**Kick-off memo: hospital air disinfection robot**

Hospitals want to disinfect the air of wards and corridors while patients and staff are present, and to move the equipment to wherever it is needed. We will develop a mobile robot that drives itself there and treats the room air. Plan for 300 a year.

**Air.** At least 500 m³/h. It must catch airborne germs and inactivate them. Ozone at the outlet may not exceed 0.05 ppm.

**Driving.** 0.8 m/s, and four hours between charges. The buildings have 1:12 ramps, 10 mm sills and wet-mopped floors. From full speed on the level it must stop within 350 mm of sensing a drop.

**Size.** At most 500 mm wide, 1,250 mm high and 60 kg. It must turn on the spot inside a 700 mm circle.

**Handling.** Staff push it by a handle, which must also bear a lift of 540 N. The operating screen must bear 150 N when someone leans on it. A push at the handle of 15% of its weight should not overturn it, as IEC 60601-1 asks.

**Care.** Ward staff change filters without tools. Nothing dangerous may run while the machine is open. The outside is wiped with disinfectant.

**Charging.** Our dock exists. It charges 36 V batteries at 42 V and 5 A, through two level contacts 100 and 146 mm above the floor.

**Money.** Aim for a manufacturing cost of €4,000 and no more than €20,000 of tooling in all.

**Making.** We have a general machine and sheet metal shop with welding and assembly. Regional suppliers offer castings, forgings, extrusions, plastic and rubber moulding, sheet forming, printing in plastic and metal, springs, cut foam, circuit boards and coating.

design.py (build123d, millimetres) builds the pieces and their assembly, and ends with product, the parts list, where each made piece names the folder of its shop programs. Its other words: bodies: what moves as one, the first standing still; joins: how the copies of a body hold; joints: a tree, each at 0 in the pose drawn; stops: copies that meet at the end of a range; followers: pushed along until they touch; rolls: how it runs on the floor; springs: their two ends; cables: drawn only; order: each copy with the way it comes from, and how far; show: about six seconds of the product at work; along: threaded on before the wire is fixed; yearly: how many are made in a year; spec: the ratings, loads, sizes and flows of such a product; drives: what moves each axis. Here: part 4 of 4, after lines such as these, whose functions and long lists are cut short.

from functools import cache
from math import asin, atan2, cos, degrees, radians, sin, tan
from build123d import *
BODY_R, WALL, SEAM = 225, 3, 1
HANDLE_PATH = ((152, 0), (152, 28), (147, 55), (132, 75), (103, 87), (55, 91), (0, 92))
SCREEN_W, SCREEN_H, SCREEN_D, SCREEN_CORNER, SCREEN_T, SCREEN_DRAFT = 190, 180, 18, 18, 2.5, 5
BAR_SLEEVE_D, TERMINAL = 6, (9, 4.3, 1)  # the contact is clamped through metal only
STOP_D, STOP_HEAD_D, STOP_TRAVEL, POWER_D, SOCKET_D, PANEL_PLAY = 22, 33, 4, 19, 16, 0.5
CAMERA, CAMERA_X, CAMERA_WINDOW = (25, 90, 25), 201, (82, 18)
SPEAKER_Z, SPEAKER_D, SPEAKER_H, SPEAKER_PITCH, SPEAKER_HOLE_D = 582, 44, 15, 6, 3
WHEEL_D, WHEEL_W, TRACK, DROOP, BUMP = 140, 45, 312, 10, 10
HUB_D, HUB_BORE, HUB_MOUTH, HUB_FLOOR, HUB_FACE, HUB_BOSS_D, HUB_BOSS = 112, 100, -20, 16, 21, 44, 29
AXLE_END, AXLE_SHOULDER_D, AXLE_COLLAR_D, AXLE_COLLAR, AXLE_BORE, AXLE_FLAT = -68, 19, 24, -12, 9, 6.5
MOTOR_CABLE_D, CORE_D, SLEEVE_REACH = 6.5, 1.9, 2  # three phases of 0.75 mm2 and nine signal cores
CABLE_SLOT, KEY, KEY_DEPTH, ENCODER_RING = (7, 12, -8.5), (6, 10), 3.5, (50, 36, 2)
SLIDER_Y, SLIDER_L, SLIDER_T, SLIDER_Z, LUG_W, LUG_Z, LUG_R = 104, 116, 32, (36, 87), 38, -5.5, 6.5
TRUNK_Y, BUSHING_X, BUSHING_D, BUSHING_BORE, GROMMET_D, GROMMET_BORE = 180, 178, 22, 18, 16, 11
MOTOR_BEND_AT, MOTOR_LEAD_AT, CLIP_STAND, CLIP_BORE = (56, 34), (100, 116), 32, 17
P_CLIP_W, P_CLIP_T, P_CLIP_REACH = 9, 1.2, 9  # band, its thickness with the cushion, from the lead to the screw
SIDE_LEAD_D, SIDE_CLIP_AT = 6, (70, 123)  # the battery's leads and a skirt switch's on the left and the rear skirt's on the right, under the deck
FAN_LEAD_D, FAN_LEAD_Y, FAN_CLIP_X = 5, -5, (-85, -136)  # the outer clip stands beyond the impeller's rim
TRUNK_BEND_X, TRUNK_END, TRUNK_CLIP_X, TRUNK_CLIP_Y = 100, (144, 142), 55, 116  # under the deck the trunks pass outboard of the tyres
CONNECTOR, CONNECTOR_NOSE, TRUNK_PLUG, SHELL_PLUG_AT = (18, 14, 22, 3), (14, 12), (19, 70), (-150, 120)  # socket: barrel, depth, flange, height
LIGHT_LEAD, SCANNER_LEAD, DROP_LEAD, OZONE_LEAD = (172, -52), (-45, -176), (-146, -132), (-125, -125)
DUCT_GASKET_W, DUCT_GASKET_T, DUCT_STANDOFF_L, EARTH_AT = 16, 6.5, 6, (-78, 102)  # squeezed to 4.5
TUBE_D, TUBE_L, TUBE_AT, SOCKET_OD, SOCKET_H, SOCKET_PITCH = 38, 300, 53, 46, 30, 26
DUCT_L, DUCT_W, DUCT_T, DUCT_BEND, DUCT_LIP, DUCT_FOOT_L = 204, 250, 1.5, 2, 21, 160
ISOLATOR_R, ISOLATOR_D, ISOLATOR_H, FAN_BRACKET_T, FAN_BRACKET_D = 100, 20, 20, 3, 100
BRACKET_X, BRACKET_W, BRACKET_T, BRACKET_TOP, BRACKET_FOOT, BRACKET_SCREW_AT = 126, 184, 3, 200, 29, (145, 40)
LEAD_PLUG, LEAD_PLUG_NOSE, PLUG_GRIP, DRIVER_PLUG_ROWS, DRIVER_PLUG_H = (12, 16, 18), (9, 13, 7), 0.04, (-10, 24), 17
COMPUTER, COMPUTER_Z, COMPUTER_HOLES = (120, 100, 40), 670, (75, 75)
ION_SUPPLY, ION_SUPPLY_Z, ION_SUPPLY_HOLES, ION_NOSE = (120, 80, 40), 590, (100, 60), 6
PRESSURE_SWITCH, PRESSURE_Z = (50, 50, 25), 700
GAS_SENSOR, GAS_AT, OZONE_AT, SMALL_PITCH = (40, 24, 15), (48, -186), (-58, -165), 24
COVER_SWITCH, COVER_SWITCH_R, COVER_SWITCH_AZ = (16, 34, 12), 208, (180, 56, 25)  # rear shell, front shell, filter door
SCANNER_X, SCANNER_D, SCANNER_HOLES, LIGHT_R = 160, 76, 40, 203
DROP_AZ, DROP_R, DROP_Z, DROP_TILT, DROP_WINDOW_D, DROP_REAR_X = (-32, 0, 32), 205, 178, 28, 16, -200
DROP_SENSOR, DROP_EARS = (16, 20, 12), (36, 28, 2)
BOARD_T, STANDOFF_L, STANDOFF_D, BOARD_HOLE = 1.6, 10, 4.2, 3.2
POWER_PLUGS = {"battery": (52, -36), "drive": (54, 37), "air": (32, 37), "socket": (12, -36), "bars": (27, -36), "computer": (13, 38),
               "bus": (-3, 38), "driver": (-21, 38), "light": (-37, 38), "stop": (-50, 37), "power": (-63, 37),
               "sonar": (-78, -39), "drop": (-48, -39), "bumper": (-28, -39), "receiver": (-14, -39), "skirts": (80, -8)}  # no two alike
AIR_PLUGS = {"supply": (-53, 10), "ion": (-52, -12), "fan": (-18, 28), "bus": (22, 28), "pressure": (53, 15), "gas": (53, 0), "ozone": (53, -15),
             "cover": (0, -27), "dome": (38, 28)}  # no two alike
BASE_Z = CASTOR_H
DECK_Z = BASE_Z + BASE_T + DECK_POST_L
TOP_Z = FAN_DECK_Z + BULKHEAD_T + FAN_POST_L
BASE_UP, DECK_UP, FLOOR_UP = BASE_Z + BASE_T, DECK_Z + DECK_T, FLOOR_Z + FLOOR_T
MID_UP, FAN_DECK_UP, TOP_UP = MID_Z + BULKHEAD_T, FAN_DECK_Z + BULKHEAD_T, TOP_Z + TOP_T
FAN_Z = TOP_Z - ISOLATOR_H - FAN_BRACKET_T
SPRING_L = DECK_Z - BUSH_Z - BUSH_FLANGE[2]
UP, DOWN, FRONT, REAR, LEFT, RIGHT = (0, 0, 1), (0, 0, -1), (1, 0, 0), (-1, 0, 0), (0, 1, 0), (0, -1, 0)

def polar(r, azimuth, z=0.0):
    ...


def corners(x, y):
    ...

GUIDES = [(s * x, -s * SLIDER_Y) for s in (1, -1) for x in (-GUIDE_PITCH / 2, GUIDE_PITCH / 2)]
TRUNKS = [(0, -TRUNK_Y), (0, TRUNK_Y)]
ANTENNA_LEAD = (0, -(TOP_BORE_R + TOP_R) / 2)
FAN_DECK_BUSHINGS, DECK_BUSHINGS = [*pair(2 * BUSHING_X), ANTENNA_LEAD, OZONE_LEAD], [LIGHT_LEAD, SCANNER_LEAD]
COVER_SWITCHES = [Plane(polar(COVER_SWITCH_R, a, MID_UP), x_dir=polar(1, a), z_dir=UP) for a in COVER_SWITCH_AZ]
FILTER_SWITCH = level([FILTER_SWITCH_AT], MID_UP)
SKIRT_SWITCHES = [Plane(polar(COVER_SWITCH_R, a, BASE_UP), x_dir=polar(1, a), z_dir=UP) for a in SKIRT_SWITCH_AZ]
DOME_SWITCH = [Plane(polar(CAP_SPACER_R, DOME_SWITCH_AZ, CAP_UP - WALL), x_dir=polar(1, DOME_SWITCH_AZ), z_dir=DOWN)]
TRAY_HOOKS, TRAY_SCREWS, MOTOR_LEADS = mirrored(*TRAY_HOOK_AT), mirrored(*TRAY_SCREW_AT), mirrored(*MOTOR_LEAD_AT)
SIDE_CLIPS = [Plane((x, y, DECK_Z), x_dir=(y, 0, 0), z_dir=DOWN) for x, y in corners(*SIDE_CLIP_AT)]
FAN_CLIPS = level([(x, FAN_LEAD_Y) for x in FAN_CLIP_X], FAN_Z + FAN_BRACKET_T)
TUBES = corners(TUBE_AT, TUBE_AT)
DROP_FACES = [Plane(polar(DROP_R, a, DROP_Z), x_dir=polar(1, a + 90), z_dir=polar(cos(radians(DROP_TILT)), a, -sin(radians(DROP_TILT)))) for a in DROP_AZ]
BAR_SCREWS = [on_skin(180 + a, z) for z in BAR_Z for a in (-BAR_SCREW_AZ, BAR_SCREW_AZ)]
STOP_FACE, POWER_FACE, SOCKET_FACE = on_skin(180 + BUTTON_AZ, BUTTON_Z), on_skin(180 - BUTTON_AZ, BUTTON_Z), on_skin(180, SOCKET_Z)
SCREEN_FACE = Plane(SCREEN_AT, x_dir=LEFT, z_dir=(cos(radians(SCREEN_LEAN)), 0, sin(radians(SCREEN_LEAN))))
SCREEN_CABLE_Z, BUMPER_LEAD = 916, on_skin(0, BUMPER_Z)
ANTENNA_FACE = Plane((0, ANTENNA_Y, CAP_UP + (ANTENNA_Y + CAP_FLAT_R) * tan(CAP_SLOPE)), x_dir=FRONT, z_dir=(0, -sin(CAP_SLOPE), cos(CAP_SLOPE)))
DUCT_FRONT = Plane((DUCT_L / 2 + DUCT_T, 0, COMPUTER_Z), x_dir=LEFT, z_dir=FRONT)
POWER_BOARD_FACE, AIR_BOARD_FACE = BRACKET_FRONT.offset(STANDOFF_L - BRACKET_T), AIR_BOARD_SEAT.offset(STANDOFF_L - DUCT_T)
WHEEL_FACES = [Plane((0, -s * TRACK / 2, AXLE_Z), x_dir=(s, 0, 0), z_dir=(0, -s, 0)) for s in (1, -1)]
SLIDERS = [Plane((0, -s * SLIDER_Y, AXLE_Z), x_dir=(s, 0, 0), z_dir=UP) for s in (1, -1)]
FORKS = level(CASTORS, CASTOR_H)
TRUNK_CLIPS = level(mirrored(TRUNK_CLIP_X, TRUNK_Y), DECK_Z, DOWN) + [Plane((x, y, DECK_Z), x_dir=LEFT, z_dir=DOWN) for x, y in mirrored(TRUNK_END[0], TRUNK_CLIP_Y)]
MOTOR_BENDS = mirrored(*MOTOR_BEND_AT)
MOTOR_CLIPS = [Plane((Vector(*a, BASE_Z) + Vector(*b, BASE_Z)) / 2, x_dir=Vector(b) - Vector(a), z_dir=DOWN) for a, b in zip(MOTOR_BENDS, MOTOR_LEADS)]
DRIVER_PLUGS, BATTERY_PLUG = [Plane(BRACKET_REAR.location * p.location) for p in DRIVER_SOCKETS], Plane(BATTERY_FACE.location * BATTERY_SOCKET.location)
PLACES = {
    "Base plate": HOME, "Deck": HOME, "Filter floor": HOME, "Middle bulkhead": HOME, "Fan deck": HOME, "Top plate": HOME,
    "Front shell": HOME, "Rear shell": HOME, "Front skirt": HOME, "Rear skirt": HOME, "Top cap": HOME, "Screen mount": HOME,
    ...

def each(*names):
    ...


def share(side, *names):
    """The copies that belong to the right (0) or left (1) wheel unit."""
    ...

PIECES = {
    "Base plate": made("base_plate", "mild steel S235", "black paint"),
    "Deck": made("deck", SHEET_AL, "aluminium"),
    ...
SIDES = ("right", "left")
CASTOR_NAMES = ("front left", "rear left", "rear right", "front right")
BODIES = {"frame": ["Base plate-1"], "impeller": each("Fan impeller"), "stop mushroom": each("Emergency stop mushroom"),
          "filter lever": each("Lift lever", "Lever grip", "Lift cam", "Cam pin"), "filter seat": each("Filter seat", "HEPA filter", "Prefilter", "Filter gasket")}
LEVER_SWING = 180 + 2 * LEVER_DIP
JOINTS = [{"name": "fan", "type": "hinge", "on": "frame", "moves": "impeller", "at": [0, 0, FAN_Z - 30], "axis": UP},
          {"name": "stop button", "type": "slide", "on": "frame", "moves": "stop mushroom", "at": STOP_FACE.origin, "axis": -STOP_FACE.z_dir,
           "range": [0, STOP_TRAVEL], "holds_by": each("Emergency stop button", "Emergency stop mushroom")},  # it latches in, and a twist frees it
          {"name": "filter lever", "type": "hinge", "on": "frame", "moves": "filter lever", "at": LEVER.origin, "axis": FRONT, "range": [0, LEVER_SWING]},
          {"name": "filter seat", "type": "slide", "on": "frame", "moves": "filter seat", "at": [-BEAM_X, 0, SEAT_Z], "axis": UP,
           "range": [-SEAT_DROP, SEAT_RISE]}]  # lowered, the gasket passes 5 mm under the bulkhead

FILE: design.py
STOPS = [{"joint": "filter lever", "at": at, "between": ["Lever grip-1", "Filter floor-1"]} for at in (0, LEVER_SWING)]
JOINS, SPRINGS = [], []


def join(how, copies, to):
    JOINS.extend([copy, other, how] for copy, other in zip(copies, to if isinstance(to, list) else [to] * len(copies)))


for k, side in enumerate(SIDES):
    n = k + 1
    BODIES[f"{side} slider"] = share(k, "Slider", "Guide bush", "Bush screw, thread lock", "Axle cap", "Axle cap screw, thread lock", "Axle", "Axle grommet", "Slot sleeve",
                                     "Stator key", "Stator core", "Stator winding", "Stator circlip", "Encoder board", "Bearing inner ring")
    BODIES[f"{side} wheel"] = share(k, "Hub", "Hub cover", "Tyre", "Magnet rotor", "Encoder ring", "Bearing outer ring", "Lip seal", "Hub O-ring", "Hub screw, thread lock")
    JOINTS += [{"name": f"{side} suspension", "type": "slide", "on": "frame", "moves": f"{side} slider", "at": SLIDERS[k].offset(sum(SLIDER_Z) / 2).origin, "axis": UP,
                "range": [-DROOP, BUMP]},  # below 0 the wheel follows a dip in the floor
               {"name": f"{side} wheel", "type": "hinge", "on": f"{side} slider", "moves": f"{side} wheel", "at": WHEEL_FACES[k].origin, "axis": LEFT}]
    STOPS += [{"joint": f"{side} suspension", "at": at, "between": [share(k, "Guide bush")[0], share(k, buffer)[0]]} for at, buffer in ((-DROOP, "Lower buffer"), (BUMP, "Upper buffer"))]
    SPRINGS += [{"copy": copy, "from": [f"{side} slider", [x, y, DECK_Z - SPRING_L]], "to": ["frame", [x, y, DECK_Z]]}
                for copy, (x, y) in zip(share(k, "Suspension spring"), GUIDES[2 * k:])]
    join("press", share(k, "Stator key", "Stator core", "Axle grommet"), f"Axle-{n}")
    join("press", share(k, "Bearing inner ring"), f"Axle-{n}")  # a push fit on the fixed axle, against its shoulders
    join("snap", share(k, "Stator circlip"), f"Axle-{n}")
    join("glue", share(k, "Encoder board", "Slot sleeve"), f"Axle-{n}")
    join("glue", share(k, "Magnet rotor"), f"Hub-{n}")
    join("press", share(k, "Tyre"), f"Hub-{n}")
    join("press", share(k, "Bearing outer ring"), [f"Hub-{n}", f"Hub cover-{n}"])
    join("press", share(k, "Lip seal"), f"Hub cover-{n}")
    join("glue", share(k, "Encoder ring"), f"Hub cover-{n}")
for k, name in enumerate(CASTOR_NAMES):
    BODIES[f"{name} fork"], BODIES[f"{name} castor wheel"] = [f"Castor fork-{k + 1}"], [f"Castor wheel-{k + 1}"]
    JOINTS += [{"name": f"{name} swivel", "type": "hinge", "on": "frame", "moves": f"{name} fork", "at": FORKS[k].offset(-10).origin, "axis": UP},
               {"name": f"{name} castor", "type": "hinge", "on": f"{name} fork", "moves": f"{name} castor wheel", "at": PLACES["Castor wheel"][k].origin, "axis": LEFT}]

join("press", each("Upper buffer", "Lower buffer"), each("Guide post") * 2)
for copies, plate in (("Guard nut", "Battery guard"), ("Floor nut", "Filter floor"), ("Earth stud", "Middle bulkhead"), ("Duct standoff", "Duct"), ("Mount standoff", "Fan deck"),
                      ("Deck nut", "Deck"), ("Bulkhead nut", "Middle bulkhead"), ("Fan deck nut", "Fan deck"), ("Top plate nut", "Top plate"), ("Back standoff", "Duct"),
                      ("Door standoff", "Duct back"), ("Bracket nut", "Board bracket"), ("Battery plug", "Battery"), ("Driver plug", "Motor driver"),
                      ("Seat dowel", "Lift beam"), ("Lever grip", "Lift lever"), ("Cam pin", "Lift lever"),
                      ("Power board standoff", "Board bracket"), ("Driver stud", "Board bracket"), ("Air board standoff", "Duct back"),
                      ("Ultrasonic sensor", "Front skirt"), ("Docking receiver", "Rear skirt"), ("Screen grommet", "Front shell")):
    join("press", each(copies), f"{plate}-1")
join("press", each("Clip nut"), ["Deck-1"] * len(SIDE_CLIPS) + ["Fan bracket-1"] * len(FAN_CLIPS))
join("press", each("Cam pin"), each("Lift cam"))
join("press", each("Trunk plug"), each("Trunk socket"))
join("rests", each("HEPA filter"), "Filter seat-1")
join("press", each("Cable bushing"), "Middle bulkhead-1")
join("press", each("Motor lead grommet"), "Base plate-1")
join("press", each("Cable grommet"), ["Fan deck-1"] * len(FAN_DECK_BUSHINGS) + ["Top plate-1"] + ["Deck-1"] * len(DECK_BUSHINGS) + ["Base plate-1"])
join("glue", each("Cable clip"), ["Base plate-1"] * len(MOTOR_CLIPS) + ["Deck-1"] * len(TRUNK_CLIPS))
join("glue", each("Duct gasket"), ["Middle bulkhead-1", "Fan deck-1"])
join("glue", each("Battery pad"), ["Battery tray-1"] * 2 + ["Battery guard-1"] * 4)
for copies, face in (("Light band", "Chassis cover"), ("Rear vent", "Rear shell"), ("Bumper", "Front skirt"), ("LED light ring", "Deck"), ("Relief seal", "Duct"),
                     ("Door gasket", "Duct back"), ("Back gasket", "Duct back"), ("Filter gasket", "HEPA filter"), ("Dome buffer", "Top cap"), ("Speaker", "Front shell"), ("Dome stud", "Dome")):
    join("glue", each(copies), f"{face}-1")


# ---- Order of assembly
def put(copies, way=None, travel=30):
    return {"put": copies} if way is None else {"put": copies, "from": list(way), "travel": travel}


def drive_in(name, chosen=slice(None), way=1, travel=25):
    """Fasteners and panel parts, each along its own axis; those that point alike go in one step."""
    steps = {}
    for copy, plane in list(zip(each(name), PLACES[name]))[chosen]:
        steps.setdefault(tuple(round(v, 6) for v in plane.z_dir * way), []).append(copy)
    return [put(copies, axis, travel) for axis, copies in steps.items()]


def one_by_one(copies, way, travel=30):
    return [put([copy], way, travel) for copy in copies]


def group(name, *steps):
    return {"group": name, "steps": [s for step in steps for s in (step if isinstance(step, list) else [step])]}


def wheel_unit(k):
    """A shim tube in the air gap guides the magnets over the stator; it is drawn out before the cover goes on."""
    side, out = SIDES[k], WHEEL_FACES[k].z_dir
    bearings = list(zip(share(k, "Bearing inner ring"), share(k, "Bearing outer ring")))
    return [
        group(f"{side} rotor", put(share(k, "Hub")), put(list(bearings[0]), -out, 60), put(share(k, "Magnet rotor"), -out, 40), put(share(k, "Tyre"), -out, 60)),
        group(f"{side} end cover", put(share(k, "Hub cover")), put(share(k, "Lip seal"), -out), put(list(bearings[1]), out), put(share(k, "Encoder ring"), out), put(share(k, "Hub O-ring"), out)),
        group(f"{side} hub motor", put(share(k, "Axle")), put(share(k, "Stator key", "Slot sleeve"), DOWN), put(share(k, "Stator core", "Stator winding"), out, 50), put(share(k, "Stator circlip"), out),
              put(share(k, "Encoder board"), -out, 70), put([f"@{side} rotor"], out, 60), put([f"@{side} end cover"], -out, 60), put(share(k, "Hub screw, thread lock", "Axle grommet"), -out)),
        *[group(f"guide {n}", put([f"Guide post-{n}"]), put([f"Upper buffer-{n}"], UP, 50)) for n in (2 * k + 1, 2 * k + 2)],
        group(f"{side} wheel unit", put(share(k, "Slider")), put(share(k, "Guide bush"), UP, 60), put(share(k, "Bush screw, thread lock"), UP), put([f"@{side} hub motor"], out, 50),
              put(share(k, "Axle cap"), DOWN), put(share(k, "Axle cap screw, thread lock"), DOWN), put(share(k, "Suspension spring"), UP),
              [put([f"@guide {n}"], UP, 130) for n in (2 * k + 1, 2 * k + 2)], put(share(k, "Lower buffer"), DOWN)),
    ]


def skin_screws(name, side):
    return [step for step in drive_in(name) if step["from"][0] * side > 0]


GROMMETS, CLIPS, STUDS, PLUGS = (each(name) for name in ("Cable grommet", "Cable clip", "Post stud, thread lock", "Trunk plug"))
ORDER = [
    *wheel_unit(0), *wheel_unit(1),
    group("battery tray", put(each("Battery tray")), drive_in("Battery pad", slice(2))),
    group("battery cassette", put(each("Battery guard")), put(each("Guard nut"), UP, 10), drive_in("Battery pad", slice(2, 6)), put(each("Battery"), DOWN, 100),
          put(["@battery tray"], DOWN), drive_in("Guard screw, thread lock")),
    group("electrics", put(each("Board bracket")), put(each("Bracket nut"), UP, 10), put(each("Power board standoff"), REAR), put(each("Driver stud"), FRONT),
          put(each("Motor driver"), REAR, 20), drive_in("Driver nut", travel=15), put(each("Power board"), FRONT), drive_in("Power board screw")),
    group("deck", put(each("Deck")), drive_in("Deck nut", travel=10), put(GROMMETS[5:7], UP), put(each("Laser scanner base", "Laser scanner head"), UP),
          drive_in("Scanner screw"), put(each("LED light ring"), UP, 50), put(each("Cover spacer"), UP), drive_in("Trunk socket", slice(2)), drive_in("Trunk socket nut", slice(2)),
          put(CLIPS[2:], DOWN), drive_in("Drop sensor", slice(3)), drive_in("Drop sensor screw, thread lock", slice(6)),
          drive_in("Clip nut", slice(4), travel=10), drive_in("Side lead clip"), drive_in("Clip screw, thread lock", slice(4))),
    group("band", put(each("Chassis cover")), one_by_one(each("Light band"), DOWN)),
    group("filter lift", put(each("Lift lever")), drive_in("Lever grip", travel=45), put(["Lift beam-2"], REAR, 210), put(["Lift cam-2"], REAR, 200), put(["Lift cam-1"], REAR, 50),
          drive_in("Cam pin", way=-1), put(["Lift beam-1"], REAR), put(each("Seat dowel"), UP)),
    group("floor", put(each("Filter floor")), drive_in("Floor nut", travel=10), put(["@filter lift"], UP), drive_in("Beam screw, thread lock"), put(each("Filter seat"), UP),
          put(each("Gas sensor"), UP), drive_in("Gas sensor screw", slice(2))),
    group("bulkhead", put(each("Middle bulkhead")), drive_in("Bulkhead nut", travel=10), put(each("Cable bushing"), UP), put(each("Tube socket"), UP), drive_in("Socket screw"),
          put(each("Depth camera", "Cover switch", "Filter switch"), UP), drive_in("Sensor screw"), put(each("Earth stud"), DOWN), put(each("Earth terminal"), UP), put(each("Earth nut"), UP),
          drive_in("Trunk socket", slice(2, 3)), drive_in("Trunk socket nut", slice(2, 3)), put(["Duct gasket-1"], UP, 50)),
    group("duct back", put(each("Duct back")), put(each("Air board standoff", "Door standoff"), FRONT), put(each("Back gasket"), FRONT), put(each("Door gasket"), REAR),
          put(each("Air board"), REAR), drive_in("Air board screw")),
    group("duct", put(each("Duct")), drive_in("Back standoff", way=-1, travel=10), put(each("Duct standoff"), UP, 10), {"put": each("Relief seal"), "in_place": "poured"},
          put(each("Computer"), FRONT), put(each("Ion supply"), LEFT), drive_in("Unit screw"), put(each("Pressure switch"), RIGHT), drive_in("Pressure switch screw"),
          put(["@duct back"], REAR), drive_in("Back screw")),
    group("fan deck", put(each("Fan deck")), drive_in("Fan deck nut", travel=10), drive_in("Mount standoff", way=-1), put(GROMMETS[:4], UP),
          put(each("Inlet ring"), UP), drive_in("Ring screw"), put(each("Ozone sensor"), UP), drive_in("Gas sensor screw", slice(2, 4)), put(["Duct gasket-2"], DOWN)),
    group("fan", put(each("Fan bracket")), drive_in("Clip nut", slice(4, 6), travel=10), put(each("Fan isolator"), UP), drive_in("Isolator screw, thread lock", slice(4)),
          put(each("Fan motor", "Fan impeller"), DOWN), drive_in("Fan screw, thread lock"), drive_in("Fan lead clip"), drive_in("Clip screw, thread lock", slice(4, 6))),
    group("cap", put(each("Top cap")), drive_in("Antenna"), drive_in("Antenna nut"), put(each("Dome switch"), DOWN), drive_in("Dome switch screw"), put(each("Dome buffer"), UP)),
    group("dome", put(each("Dome")), put(each("Dome stud"), DOWN)),
    group("head", put(each("Top plate")), drive_in("Top plate nut", travel=10), put(GROMMETS[4:5], UP),
          put(each("Fan post"), DOWN), put(each("Dome post"), UP), drive_in("Top plate screw, thread lock"),
          put(["@fan"], DOWN, 130), drive_in("Isolator screw, thread lock", slice(4, 8)), put(each("Cap spacer"), UP), put(["@cap"], UP, 70), drive_in("Cap screw, nylon patch"), put(["@dome"], UP),
          put(each("Handle"), UP, 80), drive_in("Handle screw, thread lock")),
    group("filter", put(each("HEPA filter")), put(each("Filter gasket"), UP), {"put": each("Prefilter"), "in_place": "wound"}),  # wrapped once round and closed by its hook-and-loop seam
    group("front skirt", put(each("Front skirt")), put(each("Bumper"), FRONT)),
    group("rear skirt", put(each("Rear skirt")), put(each("Charging bar"), REAR), drive_in("Bar sleeve"), drive_in("Bar terminal"), drive_in("Bar screw"), drive_in("Docking receiver")),
    group("front shell", put(each("Front shell")), put(each("Speaker"), REAR), drive_in("Screen grommet")),
    group("rear shell", put(each("Rear shell")), put(each("Rear vent"), FRONT), put(each("Emergency stop button", "Emergency stop mushroom"), STOP_FACE.z_dir, 50),
          drive_in("Power button", travel=40), drive_in("Charging socket"), [s for nut in ("Stop button nut", "Power button nut", "Charging socket nut") for s in drive_in(nut, travel=45)]),
    group("screen", put(each("Screen housing")), drive_in("Touch screen"), put(each("Screen mount"), -SCREEN_FACE.z_dir), drive_in("Screen screw, nylon patch", travel=15)),
    *[group(f"gap post {k + 1}", put([post]), put([STUDS[k]], UP), put([STUDS[k + 8]], DOWN)) for k, post in enumerate(each("Gap post"))],
    group("tower", put(["@floor"]), [put([f"@gap post {n}"], DOWN) for n in range(1, 5)], put(each("Filter upright"), UP), put(STUDS[4:8], UP),
          put(["@filter"], UP, 260), put(["@bulkhead"], UP),  # in use it is changed through the filter door, on the lowered seat
          put(each("Duct upright"), UP), put(["@duct"], UP, 380), drive_in("Duct screw"), put(each("Ion tube"), UP), put(each("Duct door"), REAR), drive_in("Door screw"),
          put(["@fan deck"], UP, 90), drive_in("Upright screw, thread lock"), put(["@head"], UP, 40), drive_in("Head screw, thread lock")),
    put(each("Base plate")), put(each("Skirt switch"), UP), *drive_in("Skirt switch screw"), put(GROMMETS[7:], UP), put(CLIPS[:2], DOWN), *drive_in("Drop sensor", slice(3, 4)), *drive_in("Drop sensor screw, thread lock", slice(6, 8)),
    *drive_in("Tray shoulder screw, thread lock"), put(["@electrics"], UP), *drive_in("Bracket screw, thread lock"),
    *[put([f"Castor plate-{n}", f"Castor fork-{n}", f"Castor wheel-{n}"], DOWN) for n in range(1, 5)], *drive_in("Castor screw, thread lock"),
    put(each("Deck post"), UP), *[put([f"@{side} wheel unit"], UP, 100) for side in SIDES], *drive_in("Base screw, thread lock"),
    *drive_in("Guide screw, thread lock", slice(4)), *drive_in("Motor lead grommet"), *drive_in("Driver plug"),
    put(["@deck"], UP, 50), *drive_in("Guide screw, thread lock", slice(4, 8)), *drive_in("Deck screw, thread lock"),
    put(["@battery cassette"], REAR, 360), *drive_in("Tray thumb screw, nylon patch", travel=15), *drive_in("Battery plug"),
    put(["@band"], UP, 60), *drive_in("Cover screw, nylon patch"), put(["@tower"], UP, 60), *drive_in("Tower nut"),
    *[{"put": [plug], "path": [[0, 0, 95], [0, y / 3, 0]]} for plug, (_, y) in zip(PLUGS, TRUNKS)], put(PLUGS[2:], UP, 60),
    put(["Intake panel-1"], LEFT), put(["Intake panel-2"], RIGHT), *drive_in("Intake screw, thread lock"),
    put(["@front skirt"], FRONT, 240), *skin_screws("Skirt screw, nylon patch", 1), *drive_in("Ultrasonic sensor"),
    put(["@rear skirt"], REAR, 240), *skin_screws("Skirt screw, nylon patch", -1),
    put(["@front shell"], FRONT, 240), *skin_screws("Shell screw, nylon patch", 1), put(["@rear shell"], REAR, 240), *skin_screws("Shell screw, nylon patch", -1),
    put(["@screen"], FRONT, 40), *drive_in("Mount screw, nylon patch"),
    put(each("Filter door"), FRONT), *drive_in("Door thumb screw, nylon patch"),
]


# ---- Harness
def run(d, finish, *points):
    """A cable along straight legs, bent at 3.6 diameters; a point is on the frame unless it comes as (body, point)."""
    bodies, path = zip(*[(p[0], Vector(p[1])) if isinstance(tuple(p)[0], str) else ("frame", Vector(p)) for p in points])
    ways = [(b - a).normalized() for a, b in zip(path, path[1:])]
    through = [[bodies[0], path[0], ways[0]]]
    for body, corner, before, after in zip(bodies[1:], path[1:], ways, ways[1:]):
        back = max(3.6 * d * tan(radians(before.get_angle(after)) / 2), 1)
        through += [[body, corner - before * back, before], [body, corner + after * back, after]]
    return {"d": d, "finish": f"{finish} rubber", "through": through + [[bodies[-1], path[-1], ways[-1]]]}


def plug(face, plugs, name, rise):
    """A plug on a board, and the point above it where its cable turns."""
    return [face.from_local_coords((*plugs[name], BOARD_T + h)) for h in (0, rise)]


def power(name, rise=28):
    return plug(POWER_BOARD_FACE, POWER_PLUGS, name, rise)


def air(name, rise=26):
    return plug(AIR_BOARD_FACE, AIR_PLUGS, name, rise)


def behind(face, depth, rise=18):
    """Arrives at the back of a panel part."""
    return [face.offset(-depth - rise).origin, face.offset(-depth).origin]


def around(z, *azimuths, r=205):
    return [polar(r, a, z) for a in azimuths]


LANES = corners(3.2, 3.2)


def lane(side, k):
    """One of the four places in the right (-1) or left (1) trunk."""
    return LANES[k][0], side * (TRUNK_Y + LANES[k][1])


def trunk(side, k, name, rise):
    """From the power board through both clips, outboard of the tyre, to the socket in the deck."""
    start, (x, y), z, out = power(name, rise), lane(side, k), DECK_Z - CLIP_STAND - LANES[k][0], LANES[k][1]
    way = [(start[1].X, side * 66), (TRUNK_END[0] + out, side * 100), (TRUNK_END[0] + out, side * (TRUNK_END[1] + out / 2)), (TRUNK_BEND_X + out / 2, y), (x, y)]
    return [*start, *[(*p, z) for p in way], (x, y, SOCKET_TAIL_Z)]


def riser(side, k, z):
    """From the plug in the deck up the tower."""
    return [(*lane(side, k), DECK_UP + PLUG_H), (*lane(side, k), z)]


def shell_lead(k, d, finish, name, rise, *end):
    """Board to deck, deck to bulkhead, and from there in a service loop to a fitting of the rear shell."""
    (u, v), z = LANES[k], 420 + 10 * k
    x, y = SHELL_PLUG_AT[0] + u, SHELL_PLUG_AT[1] + v
    loop = [(x, y, 760 + 7 * k), (-178 + u, 84 + v, 760 + 7 * k), (-178 + u, 84 + v, 620 + 7 * k), (-178 + u, 44 + v, 620 + 7 * k), (-178 + u, 44 + v, end[0].Z - 40)]
    return [run(d, finish, *trunk(1, k, name, rise)), run(d, finish, *riser(1, k, z), *to_rear(z, 1), (x, y, z), (x, y, MID_UP - CONNECTOR[1])),
            run(d, finish, (x, y, MID_UP + PLUG_H), *loop, *end)]


def under_drop(k, offset=0):
    """Arrives at the lower side of a front drop sensor."""
    return [DROP_FACES[k].from_local_coords((offset, -DROP_SENSOR[0] / 2 - h, DROP_SENSOR[2] / 2)) for h in (14, 0)]


def over_switch(k, offset, rise=36):
    """Arrives on top of a cover switch, or of the filter's, which comes last."""
    return [(COVER_SWITCHES + FILTER_SWITCH)[k].from_local_coords((0, offset, COVER_SWITCH[2] + h)) for h in (rise, 0)]


def into(lead_plug, rise=24):
    """Arrives at the back of a plug in the battery or the driver."""
    return [lead_plug.offset(LEAD_PLUG[2] + h).origin for h in (rise, 0)]


def side_lead(side, name, rise, x, out, up=0):
    """From the power board round the bracket, and back under the deck through both clips as far as x; out and up are its place in the clips."""
    start, y, z = power(name, rise), side * (SIDE_CLIP_AT[1] + out), DECK_Z - P_CLIP_T - SIDE_LEAD_D / 2 + up
    return [*start, (start[1].X, side * 96, start[1].Z), (BRACKET_X + up, y, start[1].Z), (BRACKET_X + up, y, z), (x - up, y, z)]


def battery_lead(finish, s):
    """One pole, from its pin on the power board to its pin in the battery's plug."""
    way = side_lead(1, "battery", 30 + 1.5 * s, BATTERY_PLUG.origin.X + 3.6 * s, 1.5 * s)
    return run(SIDE_LEAD_D / 2, finish, *[p - Vector(0, 3.6 * s, 0) for p in way[:2]], *way[2:], *[p + Vector(3.6 * s, 0, 0) for p in into(BATTERY_PLUG, 28)])


def skirt_lead(finish, name, rise, out, up, *end):
    """To a fitting of the rear skirt, by a loop that lets the skirt be set aside, out of the battery's way."""
    return run(2, finish, *side_lead(-1, name, rise, SKIRT_LOOP[0][0], out, up),
               *[Vector(p) + Vector(s * up, -out, -up) for p, s in zip(SKIRT_LOOP, (-1, 1, 1))], *end)


def motor_cable(k):
    """Its loose cores turn through the axle's slot; the jacket starts in the bore. It slides in its clip as the wheel springs, and is plugged into its end of the driver."""
    body, z, end = f"{SIDES[k]} slider", BASE_Z - CLIP_STAND, into(DRIVER_PLUGS[k], 32)

    def inner(*points):
        return [(body, WHEEL_FACES[k].from_local_coords(p)) for p in points]

    phase, signal, jacket = CABLE_SLOT[2] + 2.5, CABLE_SLOT[2] - 2.5, -HUB_FLOOR - 2
    return [*[run(CORE_D, finish, *inner((x, -27, phase), (x, 1, phase), (x, 1, jacket))) for finish, x in (("yellow", -2), ("green", 0), ("blue", 2))],
            run(1, "grey", *inner((0, -20, signal), (0, -1, signal), (0, -1, jacket))),
            run(MOTOR_CABLE_D, "black", *inner((0, 0, jacket), (0, 0, AXLE_END - 10)), (0, MOTOR_BENDS[k][1], z + 8), (*MOTOR_BENDS[k], z),
                (*MOTOR_LEADS[k], z), (*MOTOR_LEADS[k], BASE_UP + 10), *end)]


def tube_chain(z, d, finish, x):
    """One pole of the high voltage: from the supply to the first socket, then on from socket to socket."""
    r, first = SOCKET_OD / 2, (TUBE_AT if x > 0 else -TUBE_AT)
    hops = [[Vector(*a, z), Vector(*b, z)] for a, b in zip(TUBES[1:], TUBES[2:] + TUBES[:1])]
    return [run(d, finish, (x, DUCT_W / 2 + DUCT_T - ION_NOSE, ION_SUPPLY_Z), (x, 102, ION_SUPPLY_Z), (first, 102, z), (first, TUBE_AT + r, z)),
            *[run(d, finish, a + (b - a).normalized() * r, b - (b - a).normalized() * r) for a, b in hops]]


FAN_LEAD_Z = FAN_Z + FAN_BRACKET_T + P_CLIP_T + FAN_LEAD_D / 2
SKIRT_LOOP = [(-136, -SIDE_CLIP_AT[1], 108), (-178, -108, 108), (-178, -108, 162)]
PC_X, PC_LOW, PC_HIGH = DUCT_FRONT.origin.X + 24, COMPUTER_Z - COMPUTER[1] / 2, COMPUTER_Z + COMPUTER[1] / 2
SONAR_ENDS = [behind(face, 16, 13) for face in PLACES["Ultrasonic sensor"]]
SOCKET_TAIL_Z, PLUG_H = DECK_UP - CONNECTOR[1], CONNECTOR[3] + TRUNK_PLUG[1]


def to_computer(z, y):
    return [*around(z, -72, -60, -48), (PC_X, y, z), (PC_X, y, PC_LOW)]


def to_rear(z, side):
    return around(z, side * 108, side * 120, side * 132)


# Rails and what they feed:
#   36 V battery (30 to 42 V, 25 Ah, protection board) > power board, 20 A main fuse
#   36 V through the main switch (two MOSFETs, closed by a timer after 0.4 s of precharge through 10 ohm; braking current always returns to the battery):
#        15 A fuse > motor driver > both hub motors (8 A peak each; Hall and encoder cores in the same cable)
#   36 V through the air switch, 7.5 A fuse > air board > a MOSFET held on by the filter switch, the dome switch and the three cover switches in series > fan (held to 2.5 A, PWM and
#        speed cores) and ion supply (0.8 A) > four tubes at 2.8 kV, whose return and outer meshes are bonded to the frame at the earth stud
#   36 V, 3 A fuse > 12 V 5 A converter, which the power button starts > 2.9 A in all: computer (2.2 A with scanner, camera, screen and speaker),
#        light ring (0.5 A), ultrasonic sensors (0.1 A) and the 5 V regulator
#   5 V 0.15 A on each board > its controller, docking receiver, bumper, drop sensors, gas and ozone sensors, pressure switch and cover switches
#   42 V 5 A from the charging bars or the socket > blocking diode and 7.5 A fuse > battery; the controller reads both inlets
#   RS485: computer > power board > motor driver and ultrasonic sensors; computer > air board
# How it stops:
#   The driver runs only while its stop loop is closed. The bumper, a drop sensor, a broken lead of either, a skirt taken off its switch, a plugged-in charger or a reset of the
#        controller opens it. So does the controller while the air board reports a released cover, dome or filter switch, or falls silent.
#        The controller has no hand on the main switch, so the driver keeps its supply, brakes and holds the wheels.
#   It brakes with 2.45 N m a wheel, 70 N in all, which pitches it with 25 N m on any slope; the rear castors lift at 31. That stops it from 0.8 m/s in
#        0.62 s and 247 mm. Down a ramp of 1:12, which the inertial unit senses, it drives at 0.4 m/s and stops in 0.83 s and 166 mm.
#   The stop button opens that loop with one contact. Its other contact, or the power button, cuts the air unit at once and starts a timer, which after
#        1.2 s opens the main switch. The wheels then roll freely, and it is pushed away with about 10 N.
#   Braking is electrical. On a slope the controller keeps the timer charged through the driver's standstill output, so the wheels stay held until they are
#        freed on the screen; a wheel that turns lets the timer run out. On its last tenth of charge it takes no ramp and goes to its dock.
#   It reverses only to dock, at 0.15 m/s and a third of the rated torque. The tubes run only while the fan turns and the outlet's ozone is under 0.05 ppm.
# Each cable holds all the cores of its unit. The plugs on the boards and the service loops of the front skirt's fittings are left out
CABLES = [
    *motor_cable(0), *motor_cable(1),

    battery_lead("red", 1), battery_lead("black", -1),
    run(6, "red", *power("drive", 26), (160, 105, 190), *into(DRIVER_PLUGS[3])),
    run(4, "grey", *power("driver", 44), (180, -66, 192), (158, -105, 192), *into(DRIVER_PLUGS[2])),
    run(3, "black", *power("bumper", 44), *behind(BUMPER_LEAD, 0, 24)),
    run(1.8, "black", *power("skirts", 16), *[SKIRT_SWITCHES[0].from_local_coords((-COVER_SWITCH[0] / 2 - h, 0, COVER_SWITCH[2] / 2)) for h in (22, 0)]),
    run(1.8, "black", *side_lead(1, "skirts", 20, -140, 0, 2.05), *[SKIRT_SWITCHES[1].from_local_coords((0, 0, COVER_SWITCH[2] + h)) for h in (56, 0)]),
    run(3, "grey", *power("drop", 44), *under_drop(1)),
    *[run(3, "grey", *under_drop(1, 5 * s)[::-1], *under_drop(1 + s)) for s in (-1, 1)],
    run(3, "white", *power("sonar", 18), (160, -118, 130), *around(122, -48, -62, -72), *SONAR_ENDS[0]),
    *[run(3, "white", *SONAR_ENDS[a][::-1], polar(199, s * 74, 112), *around(140, s * 64, s * 54, s * 42), *SONAR_ENDS[b]) for a, b, s in ((3, 2, 1), (0, 1, -1))],
    run(3, "white", *SONAR_ENDS[2][::-1], *around(134, 12, -12), *SONAR_ENDS[1]),
    run(3, "blue", power("light")[0], (*LIGHT_LEAD, power("light")[0].Z), (*LIGHT_LEAD, 226), *[polar(LIGHT_R, -20, z) for z in (226, DECK_UP + 8)]),
    # to the rear, as one bundle
    *[skirt_lead(finish, "bars", 30 + out, out, 1.4, *behind(BAR_SCREWS[k], WALL + TERMINAL[2] + 2.2)) for finish, out, k in (("black", -1.4, 1), ("red", 1.4, 3))],
    skirt_lead("black", "receiver", 26, -1.4, -1.4, *behind(PLACES["Docking receiver"][0], 14)),
    run(2, "grey", *side_lead(-1, "drop", 28, SKIRT_LOOP[0][0], 1.4, -1.4), (*DROP_LEAD, 115), (*DROP_LEAD, 72), (-184, -116, 76), (DROP_REAR_X, -50, 74),
        (DROP_REAR_X, -DROP_SENSOR[1] / 2, 74)),
    # right trunk, to the computer
    run(4, "yellow", *trunk(-1, 1, "computer", 22)), run(4, "yellow", *riser(-1, 1, 552), *to_computer(552, -48)),
    run(4, "grey", *trunk(-1, 2, "bus", 38)), run(4, "grey", *riser(-1, 2, 562), *to_computer(562, -34)),
    run(4, "black", (SCANNER_X - SCANNER_D / 2, 0, 224), (SCANNER_LEAD[0], 0, 224), (*SCANNER_LEAD, 224), (*SCANNER_LEAD, 176), (*lane(-1, 0), 176), (*lane(-1, 0), SOCKET_TAIL_Z)),
    run(4, "black", *riser(-1, 0, 572), *to_computer(572, -20)),
    # left trunk, to the air board and the rear shell
    run(5, "red", *trunk(1, 0, "air", 42)), run(5, "red", *riser(1, 0, 630), *to_rear(630, 1), air("supply", 24)[1] + Vector(0, 45, 20), *air("supply", 24)[::-1]),
    *shell_lead(1, 5, "orange", "socket", 30, *behind(SOCKET_FACE, 18, 22)),
    *shell_lead(2, 5, "yellow", "stop", 34, *behind(STOP_FACE, 42, 24)),
    *shell_lead(3, 4, "black", "power", 26, *behind(POWER_FACE, 32, 26)),
    # air board
    run(4, "red", *air("ion", 18), air("ion", 18)[1] + Vector(0, 60, 10), *to_rear(612, 1)[::-1], (-38, 186, 612), (-38, DUCT_W / 2 + DUCT_T + ION_SUPPLY[2], 612)),
    run(FAN_LEAD_D, "black", *air("fan", 26), (-BUSHING_X, 0, 770), (-BUSHING_X, 0, FAN_DECK_UP + 20), *[(x, FAN_LEAD_Y, FAN_LEAD_Z) for x in (-BUSHING_X, FAN_CLIP_X[0] + 12)],
        (0, 0, TOP_Z), (0, 0, FAN_Z)),
    run(3, "grey", *air("bus"), (-150, -100, 660), *to_rear(680, -1)[::-1], *around(680, -96, -84), *around(590, -72, -60, -48), (PC_X, -6, 590), (PC_X, -6, PC_LOW)),
    run(3, "white", *air("pressure"), (-148, -100, 630), *to_rear(664, -1)[::-1], (0, -175, PRESSURE_Z), (0, -DUCT_W / 2 - DUCT_T - PRESSURE_SWITCH[2], PRESSURE_Z)),
    run(3, "white", *air("gas"), (-148, -100, 600), *to_rear(630, -1)[::-1], (*lane(-1, 3), 630), (*lane(-1, 3), 310), (*GAS_AT, 300), (*GAS_AT, FLOOR_UP + GAS_SENSOR[2])),
    run(3, "white", *air("ozone", 18), (*OZONE_LEAD, 760), (*OZONE_LEAD, 905), (*OZONE_AT, 905), (*OZONE_AT, FAN_DECK_UP + GAS_SENSOR[2])),
    run(3, "black", air("cover")[0], *over_switch(-1, -6, 24)),
    run(2, "black", *air("dome", 18), (-140, -100, 700), *to_rear(740, -1)[::-1], *[(ANTENNA_LEAD[0] - 4, ANTENNA_LEAD[1], z) for z in (800, TOP_UP + 10)],
        *[DOME_SWITCH[0].from_local_coords((COVER_SWITCH[0] / 2 + h, 0, COVER_SWITCH[2] / 2)) for h in (24, 0)]),  # beside the antenna's lead
    run(3, "black", *over_switch(-1, 8, 14)[::-1], *over_switch(0, 8)),
    run(3, "black", *over_switch(0, -8)[::-1], *around(564, *range(165, 70, -15), r=210), *over_switch(1, 8)),
    run(3, "black", *over_switch(1, -8)[::-1], *over_switch(2, 8)),
    *tube_chain(MID_UP + 22, 3, "red", 3), *tube_chain(MID_UP + 10, 3, "green", -3),
    run(2, "green", (-TUBE_AT - SOCKET_OD / 2, TUBE_AT, MID_UP + 10), (-86, TUBE_AT, MID_UP + 10), (-86, 76, MID_UP + 10), (EARTH_AT[0], EARTH_AT[1] - TERMINAL[0] / 2, MID_UP + 1.5)),
    # computer
    run(4, "black", (PC_X, 20, PC_LOW), (PC_X, 20, MID_UP + 13), (CAMERA_X - CAMERA[0] / 2, 20, MID_UP + 13)),
    run(5, "black", (PC_X, -30, PC_HIGH), (PC_X, -30, 745), (BUSHING_X, 0, 810), (BUSHING_X, 0, SCREEN_CABLE_Z - 3), PLACES["Screen grommet"][0].offset(12).origin,
        SCREEN_FACE.offset(SCREEN_T).origin),
    run(3, "black", (PC_X, -44, PC_HIGH), (PC_X, -44, 760), *around(760, -48, -60, -72), (*ANTENNA_LEAD, 800), (*ANTENNA_LEAD, TOP_UP + 8), ANTENNA_FACE.offset(-14).origin),
    run(2, "red", (PC_X, 6, PC_LOW), (PC_X, 6, SPEAKER_Z), *behind(PLACES["Speaker"][0], SPEAKER_H)),
]

WHEEL_SPEED = 655  # degrees a second: 0.8 m/s
SWIVELS = lambda angle: {f"{name} swivel": angle for name in CASTOR_NAMES}

product = {
    "name": "Hospital air disinfection mobile robot",
    "yearly": 300,
    "pieces": PIECES,
    "bodies": BODIES,
    "joins": JOINS,
    "joints": JOINTS,
    "stops": STOPS,
    "followers": [{"joint": "filter seat", "between": ["Filter seat-1", "Lift cam-1"], "toward": -1}],
    "springs": SPRINGS,
    "drives": [*[{"joint": f"{side} wheel", "by": share(k, "Stator core", "Magnet rotor"), "rated": 3, "peak": 8, "speed": WHEEL_SPEED, "brake": False} for k, side in enumerate(SIDES)],
               {"joint": "fan", "by": each("Fan motor", "Fan impeller"), "rated": 0.4, "peak": 0.6, "speed": 15000, "brake": False}],
    # It also steers, and turns on the spot, by the difference of its two driven wheels
    "rolls": {"along": FRONT, "wheels": [[f"{side} wheel", f"Tyre-{k + 1}"] for k, side in enumerate(SIDES)] + [[f"{name} castor", f"Castor wheel-{k + 1}"] for k, name in enumerate(CASTOR_NAMES)]},
    "cables": CABLES,
    "order": ORDER,
    "show": [{"light": True, "seconds": 0.5},
             {"move": {"fan": 720, **SWIVELS(180)}, "seconds": 1},
             {"move": {"roll": 600, "fan": 2160}, "seconds": 2},
             {"move": {"right suspension": BUMP, "left suspension": BUMP, "fan": 2520, **SWIVELS(90)}, "seconds": 0.4},
             {"move": {"right suspension": 0, "left suspension": 0, "fan": 2880, **SWIVELS(0)}, "seconds": 0.4},
             {"move": {"roll": 0, "fan": 4320}, "seconds": 2},
             {"move": {"stop button": STOP_TRAVEL}, "seconds": 0.3}],
    "spec": {"grams": 50000,
             "size": [None, 2 * BODY_R, 1110], "volts": 36, "watts": 170, "run_hours": 4,  # the mean draw, with the fan held to 90 W; at its full 130 W it would be about 210
             "loads": [{"on": "Handle-1", "newtons": 540, "way": UP, "at": [0, 0, TOP_UP + HANDLE_PATH[-1][1]]},  # lifted by its handle
                       {"on": "Touch screen-1", "newtons": 150, "way": DOWN, "at": SCREEN_FACE.offset(SCREEN_D).origin}]},  # leaned on
}
